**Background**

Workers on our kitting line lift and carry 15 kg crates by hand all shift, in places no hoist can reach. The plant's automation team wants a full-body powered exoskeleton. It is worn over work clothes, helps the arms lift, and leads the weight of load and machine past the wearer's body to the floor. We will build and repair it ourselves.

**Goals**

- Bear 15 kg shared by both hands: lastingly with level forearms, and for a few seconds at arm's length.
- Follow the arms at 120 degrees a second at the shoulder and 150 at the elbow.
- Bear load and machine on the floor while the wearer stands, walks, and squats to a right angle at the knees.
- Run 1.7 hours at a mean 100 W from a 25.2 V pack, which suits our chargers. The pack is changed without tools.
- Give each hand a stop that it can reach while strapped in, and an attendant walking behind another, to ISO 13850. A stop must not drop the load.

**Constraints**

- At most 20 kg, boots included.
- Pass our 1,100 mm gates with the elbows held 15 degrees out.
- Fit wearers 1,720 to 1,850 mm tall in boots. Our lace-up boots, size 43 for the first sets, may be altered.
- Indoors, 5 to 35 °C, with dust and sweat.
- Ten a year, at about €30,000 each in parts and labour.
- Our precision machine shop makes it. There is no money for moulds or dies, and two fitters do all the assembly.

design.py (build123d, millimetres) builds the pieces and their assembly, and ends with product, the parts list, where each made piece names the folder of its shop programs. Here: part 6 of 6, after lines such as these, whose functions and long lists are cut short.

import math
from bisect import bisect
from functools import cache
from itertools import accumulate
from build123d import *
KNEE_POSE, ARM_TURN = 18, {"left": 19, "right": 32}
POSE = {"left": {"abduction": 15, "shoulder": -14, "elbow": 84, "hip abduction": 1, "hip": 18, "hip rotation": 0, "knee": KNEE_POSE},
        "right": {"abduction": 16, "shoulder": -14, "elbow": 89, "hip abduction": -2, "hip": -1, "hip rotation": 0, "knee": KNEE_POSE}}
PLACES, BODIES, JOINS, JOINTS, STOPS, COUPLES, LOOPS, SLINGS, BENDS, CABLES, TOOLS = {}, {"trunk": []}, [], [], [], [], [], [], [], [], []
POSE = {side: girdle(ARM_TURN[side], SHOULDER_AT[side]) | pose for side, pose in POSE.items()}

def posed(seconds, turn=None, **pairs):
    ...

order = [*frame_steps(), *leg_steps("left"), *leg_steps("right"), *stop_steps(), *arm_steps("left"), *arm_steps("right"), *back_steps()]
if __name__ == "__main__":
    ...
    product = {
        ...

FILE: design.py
        # Battery rail, 25.2 V, 30 A fuse: battery, red lead with an XT60 that is plugged from outside, power board; the main switch turns on the logic and the stop loops.
        # Drive rail, 25.2 V, 32 A for the second in which all four drives peak: two switches in series on the power board, one for each stop loop;
        #   a 6 mm loom to each arm's driver box carries it, 16 A peak behind a 15 A fuse, with 5 V, CAN and both permit lines; above 31.2 V a clamp on the power board burns braking energy.
        # Stop loops, 5 V, 1.4 mA: each runs through one contact of all three stop buttons in series (back pod, right hip, left hip); their black leads are spliced to one plug in the back box.
        # Stop: each loop opens its switch and clears its latch, whose permit line pulls ENABLE low on all four drivers, whatever the programs do and however high
        #   a sinking load holds the rail. A broken loom does the same. Releasing the stop restarts nothing: only a new press of the start button sets the latches.
        # Logic rail, 5 V, 2 A: converter on the power board; grey lead to the controller; it stays on when the stop is pressed, and the knees go on bearing.
        # Warnings: the lamp on the pod and the sounder on the controller, at a fault and at 20% of charge. At 8% the arms set their load down; the rest is kept for the knees.
        # Each loom ends on the lower driver board; a black and a grey jumper take supply and bus on to the upper one. From the box a 9 mm braided loom takes all the arm's leads, each in its own screen, to the shoulder.
        # Shoulder motor, 4.4 A rated and 9.7 A peak, its Hall sensors and thermistor: upper driver board, dark grey lead through the grommet.
        # Elbow motor, 4.9 A rated and 7.3 A peak: lower driver board, black lead through the two white plugs, two poles a phase; its Hall sensors and thermistor by the dark grey loop.
        # Output encoders: light grey leads; strain gauges: white leads; each to its driver board.
        # No holding brakes: when ENABLE falls, three transistors on each driver short the windings, held on by their own capacitor, and the load sinks slowly.
        # Grasp sensor in each glove, and beside it on the same pair the muscle sensor under the barrel: thin black lead to the elbow's driver. An open hand ends the assistance.
        # Thigh, shank and foot sensors and the knees' release solenoids, 5 V, 0.3 A a coil: black leads along the hip frame to the controller. It feeds a coil from the end of a step through the swing, and while the wearer squats down.
        #   The release button on the pod switches both coils on, for sitting and kneeling. Without power the knees straighten but don't give.
        "cables": CABLES,
        "order": order,
        "show": [posed(0.7, turn=15, shoulder=(15, 15), elbow=(70, 70)),
                 posed(1, turn=2, abduction=(6, 6), shoulder=(28, 28), elbow=(15, 15)),
                 posed(1.5, turn=10, shoulder=(10, 10), elbow=(85, 85), hip=(POSE["left"]["hip"], 45), knee=(KNEE_POSE, 78), **{"hip rotation": (0, -15)}),
                 posed(1.5, turn=2, shoulder=(90, 90), elbow=(35, 35), hip=(70, POSE["right"]["hip"]), knee=(80, KNEE_POSE), ankle=(8, 0), **{"hip abduction": (5, POSE["right"]["hip abduction"]), "hip rotation": (0, 0)}),
                 posed(1, turn=-15, **{"hip rotation": (-20, 0)}),
                 posed(1.5, **{joint: (POSE["left"][joint], POSE["right"][joint]) for joint in POSE["left"]}, ankle=(0, 0))],
        "stands": False,  # it is worn
        "balances": True,  # its wearer balances it
        "spec": {"grams": 16800, "volts": 25.2, "watts": 100, "run_hours": 1.7},
    }
